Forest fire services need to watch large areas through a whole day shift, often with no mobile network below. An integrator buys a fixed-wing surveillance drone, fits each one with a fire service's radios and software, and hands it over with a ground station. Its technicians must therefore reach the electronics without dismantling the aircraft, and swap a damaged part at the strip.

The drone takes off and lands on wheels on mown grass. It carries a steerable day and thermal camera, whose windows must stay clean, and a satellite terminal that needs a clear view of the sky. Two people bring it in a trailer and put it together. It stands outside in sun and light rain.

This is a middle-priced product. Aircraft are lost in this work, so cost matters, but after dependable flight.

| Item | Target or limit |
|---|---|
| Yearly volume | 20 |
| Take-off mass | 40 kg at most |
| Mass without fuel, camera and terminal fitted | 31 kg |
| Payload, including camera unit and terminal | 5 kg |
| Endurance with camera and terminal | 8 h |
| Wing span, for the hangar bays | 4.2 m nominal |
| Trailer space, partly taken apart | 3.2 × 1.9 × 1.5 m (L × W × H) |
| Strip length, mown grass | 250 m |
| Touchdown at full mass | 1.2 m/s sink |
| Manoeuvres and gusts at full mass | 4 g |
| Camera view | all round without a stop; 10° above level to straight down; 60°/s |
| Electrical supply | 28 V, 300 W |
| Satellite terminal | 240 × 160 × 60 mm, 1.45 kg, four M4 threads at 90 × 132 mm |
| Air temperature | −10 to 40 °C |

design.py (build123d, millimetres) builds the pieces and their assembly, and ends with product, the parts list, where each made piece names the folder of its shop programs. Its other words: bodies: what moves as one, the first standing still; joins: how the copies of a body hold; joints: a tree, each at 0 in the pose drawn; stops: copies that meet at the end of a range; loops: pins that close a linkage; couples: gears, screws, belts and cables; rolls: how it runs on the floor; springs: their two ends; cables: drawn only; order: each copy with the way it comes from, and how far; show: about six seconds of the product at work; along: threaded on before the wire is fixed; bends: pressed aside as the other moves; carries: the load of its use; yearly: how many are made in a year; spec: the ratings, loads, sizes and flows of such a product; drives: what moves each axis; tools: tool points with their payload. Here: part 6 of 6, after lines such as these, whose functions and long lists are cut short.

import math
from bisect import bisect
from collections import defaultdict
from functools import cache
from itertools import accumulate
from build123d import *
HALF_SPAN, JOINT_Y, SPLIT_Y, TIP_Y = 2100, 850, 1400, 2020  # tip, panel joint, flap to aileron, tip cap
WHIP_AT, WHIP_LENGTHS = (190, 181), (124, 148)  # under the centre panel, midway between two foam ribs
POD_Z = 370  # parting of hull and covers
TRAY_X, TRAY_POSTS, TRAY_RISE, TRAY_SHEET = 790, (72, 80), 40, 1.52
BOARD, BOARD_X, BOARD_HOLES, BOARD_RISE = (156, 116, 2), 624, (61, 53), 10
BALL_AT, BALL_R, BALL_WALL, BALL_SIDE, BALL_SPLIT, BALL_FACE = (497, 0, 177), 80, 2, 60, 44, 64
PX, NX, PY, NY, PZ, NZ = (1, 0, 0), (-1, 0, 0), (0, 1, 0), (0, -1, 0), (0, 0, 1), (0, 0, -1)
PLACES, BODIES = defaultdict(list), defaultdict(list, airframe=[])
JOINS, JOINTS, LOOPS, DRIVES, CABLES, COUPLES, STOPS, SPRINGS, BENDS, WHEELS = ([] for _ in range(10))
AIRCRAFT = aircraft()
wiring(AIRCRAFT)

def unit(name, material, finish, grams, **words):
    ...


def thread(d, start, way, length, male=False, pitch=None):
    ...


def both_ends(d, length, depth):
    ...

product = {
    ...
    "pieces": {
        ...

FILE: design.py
        "Tail light": unit("LED navigation light, white, 28 V 2 W", "PC", "#fffbe0 plastic", 5),
        "Rod antenna": unit("rod antenna 143 mm", "plastic", "black plastic", 22),
        "Stub antenna": unit("stub antenna 38 mm", "plastic", "black plastic", 4),
        "Helix antenna": unit("satellite helix antenna 44 x 140", "plastic", "white plastic", 90),
        "GPS antenna": unit("GNSS dome antenna 26 mm", "plastic", "white plastic", 18),
        "Short whip": unit(f"whip antenna {WHIP_LENGTHS[0]} mm", "plastic", "black plastic", 12, threads=[thread(6, (0, 0, 0), NZ, 10, True)]),
        "Long whip": unit(f"whip antenna {WHIP_LENGTHS[1]} mm", "plastic", "black plastic", 12, threads=[thread(6, (0, 0, 0), NZ, 10, True)]),
        "Kill switch": unit("locking toggle switch, M6 bush, two poles, three positions, 28 V 5 A", "steel", "black", 6, threads=[thread(6, (0, 0, 0), PZ, 8, True)]),
        "Ground socket": unit("circular panel socket M12, 2 poles, 28 V 12 A", "brass", "black", 16, threads=[thread(12, (0, 0, 0), NZ, 11, True, 1)]),
        "Pitot": unit("pitot-static tube 6 x 160", "stainless steel", "stainless steel", 18),
        "Pitot cover": unit("pitot cover with warning streamer", "PVC", "red plastic", 10),
        "Board standoff": unit(f"hexagon standoff M3 x {BOARD_RISE}, female-female, 5.5 across flats, brass", "brass", "brass", 1.76, threads=both_ends(3, BOARD_RISE, 5)),
        "Tray standoff": unit(f"hexagon standoff M3 x {TRAY_RISE}, female-female, 5.5 across flats, brass", "brass", "brass", 8.16, threads=both_ends(3, TRAY_RISE, 8)),
        "Axle nut": {"bought": "ISO7040 M8"},
        "Jam nut M3": {"bought": "ISO4035 M3"},
        "Lock nut M4": {"bought": "ISO10511 M4"},
        "Lock nut M6": {"bought": "ISO7040 M6"},
        "Panel nut M6": {"bought": "ISO4035 M6"},
        "Panel nut M12": {"bought": "ISO4035 M12x1"},
        "Insert": {"bought": "INSERT M4x6"},
        "Root pin": {"bought": "ISO2338 8x20"},
        "Slider pin": {"bought": "ISO2338 4x20"},
        "Steering pin": {"bought": "ISO2338 4x18"},
        "Dowel 3x10": {"bought": "ISO2338 3x10"},
        "Dowel 3x20": {"bought": "ISO2338 3x20"},
        "Button screw M6x12": {"bought": "ISO7380 M6x12"},
        "Tapping screw 2.9x9.5": {"bought": "TAPPING 2.9x9.5"},
        "Cap screw M4x45": {"bought": "ISO4762 M4x45"},
        "Button screw M4x10": {"bought": "ISO7380 M4x10"},
        "Cap screw M2.5x12": {"bought": "ISO4762 M2.5x12"},
        "Cap screw M2.5x4": {"bought": "ISO4762 M2.5x4"},
        "Button screw M3x8": {"bought": "ISO7380 M3x8"},
        "Button screw M4x6": {"bought": "ISO7380 M4x6"},
        "Button screw M3x10": {"bought": "ISO7380 M3x10"},
        "Button screw M4x12": {"bought": "ISO7380 M4x12"},
        "Tapping screw 2.9x13": {"bought": "TAPPING 2.9x13"},
        "Cap screw M6x25": {"bought": "ISO4762 M6x25"},
        "Cap screw M8x60": {"bought": "ISO4762 M8x60"},
        "Button screw M3x6": {"bought": "ISO7380 M3x6"},
        "Tapping screw 2.9x6.5": {"bought": "TAPPING 2.9x6.5"},
        "Button screw M3x12": {"bought": "ISO7380 M3x12"},
        "Tapping screw 2.2x4.5": {"bought": "TAPPING 2.2x4.5"},
        "Tapping screw 2.2x6.5": {"bought": "TAPPING 2.2x6.5"},
        "Cap screw M6x16": {"bought": "ISO4762 M6x16"},
        "Cap screw M6x50": {"bought": "ISO4762 M6x50"},
        "Cap screw M4x65": {"bought": "ISO4762 M4x65"},
        "Cap screw M3x8": {"bought": "ISO4762 M3x8"},
        "Cap screw M5x16": {"bought": "ISO4762 M5x16"},
        "Button screw M4x8": {"bought": "ISO7380 M4x8"},
        "Cap screw M5x35": {"bought": "ISO4762 M5x35"},
        "Cap screw M5x50": {"bought": "ISO4762 M5x50"},
        "Cap screw M4x50": {"bought": "ISO4762 M4x50"},
        "Button screw M5x16": {"bought": "ISO7380 M5x16"},
        "Cap screw M5x45": {"bought": "ISO4762 M5x45"},
    },
    "bodies": dict(BODIES),
    # Glue is epoxy, thickened behind the seams, and retaining compound at bearings. Screws in metal without a lock nut are set with threadlocker.
    # The ties are hook and loop straps, and the tank fittings and the filler's dust cap are rubber plugs
    "joins": JOINS,
    "joints": JOINTS,
    "loops": LOOPS,
    "couples": COUPLES,
    "stops": STOPS,
    "springs": SPRINGS,
    "bends": BENDS,
    "drives": DRIVES,
    # Of the 5 kg payload, camera ball and satellite terminal are drawn; the other 1.8 kg take the place of fuel.
    "tools": [{"on": "Ball body-1", "at": AIRCRAFT.point(BALL_AT), "payload_kg": 0.3}, {"on": "Front floor-1", "at": AIRCRAFT.point((BOARD_X, 0, POD_Z)), "payload_kg": 1.5}],
    "carries": [{"on": ["Wing rail-1", "Wing rail-2"], "newtons": 460}],
    "rolls": {"along": [1, 0, 0], "wheels": WHEELS},
    # Supply: the alternator, or the ground socket, feeds the regulator (28 V, 10 A), which charges the battery (25.2 V, 20 Ah); nothing flows back to the socket.
    # Regulator and battery meet behind a 15 A fuse each, and feed the bus through the master switch on the board. The belly switch has three positions: off, on, engine.
    # Rails of the power board, each behind its own fuse:
    #   28 V, 3 A a loom: eight servos (1 A each at the peak), on the wing, tail, steering and throttle looms.
    #   28 V, 0.5 A a lamp: the four lights.
    #   12 V 5 A: video processor (0.8 A); both gimbal drivers and the cameras (3.6 A; tilt and cameras through the slip ring).
    #   12 V 5 A: data radio (1.3 A).
    #   12 V 5 A: satellite terminal (2.3 A) and modem (0.3 A), with a fuse each.
    #   12 V 5 A, switched: engine controller (2 A), and from it the pump, injector and ignition. The belly switch or the autopilot cuts it; the servos stay live.
    #   5 V 5 A: autopilot (1 A), which reads the GNSS antenna and the pitot, and has a serial lead each to the radio, the modem and the video processor.
    # Three CAN lines, each with 120 ohms in the servo at either end: aileron to aileron, ruddervator to ruddervator, throttle to steering. The gimbal's pair is the video processor's.
    # Each gimbal motor and encoder ring is served by the driver on its own cap. The engine is started by a hand-held starter on the spinner.
    # Leads are sleeved and tied to the frames, and part at keyed plugs under the wing, in the tail sockets and under the dome; ties and plugs aren't drawn
    "cables": CABLES,
    "order": AIRCRAFT.steps,
    "show": [
        {"move": {"left aileron": 20, "right aileron": -20, "left ruddervator": 25, "right ruddervator": -25, "nose steering": 30, "camera pan": -90, "camera tilt": -50}, "seconds": 1.2},
        {"move": {"left aileron": -20, "right aileron": 20, "left ruddervator": -25, "right ruddervator": 25, "nose steering": -30, "camera pan": -180, "camera tilt": 50}, "seconds": 1.2},
        {"move": {"left aileron": 0, "right aileron": 0, "left ruddervator": 0, "right ruddervator": 0, "nose steering": 0, "left flap": -35, "right flap": -35, "camera tilt": 0, "propeller": -720}, "seconds": 1.2},
        {"light": True, "seconds": 0.3},
        {"move": {"throttle": 80, "propeller": -3600, "roll": 900, "left ruddervator": 15, "right ruddervator": 15, "camera pan": -360}, "seconds": 2.6, "steady": True},
    ],
    "spec": {"grams": 31000, "size": [None, 2 * HALF_SPAN, None], "volts": 28, "watts": 300},
}
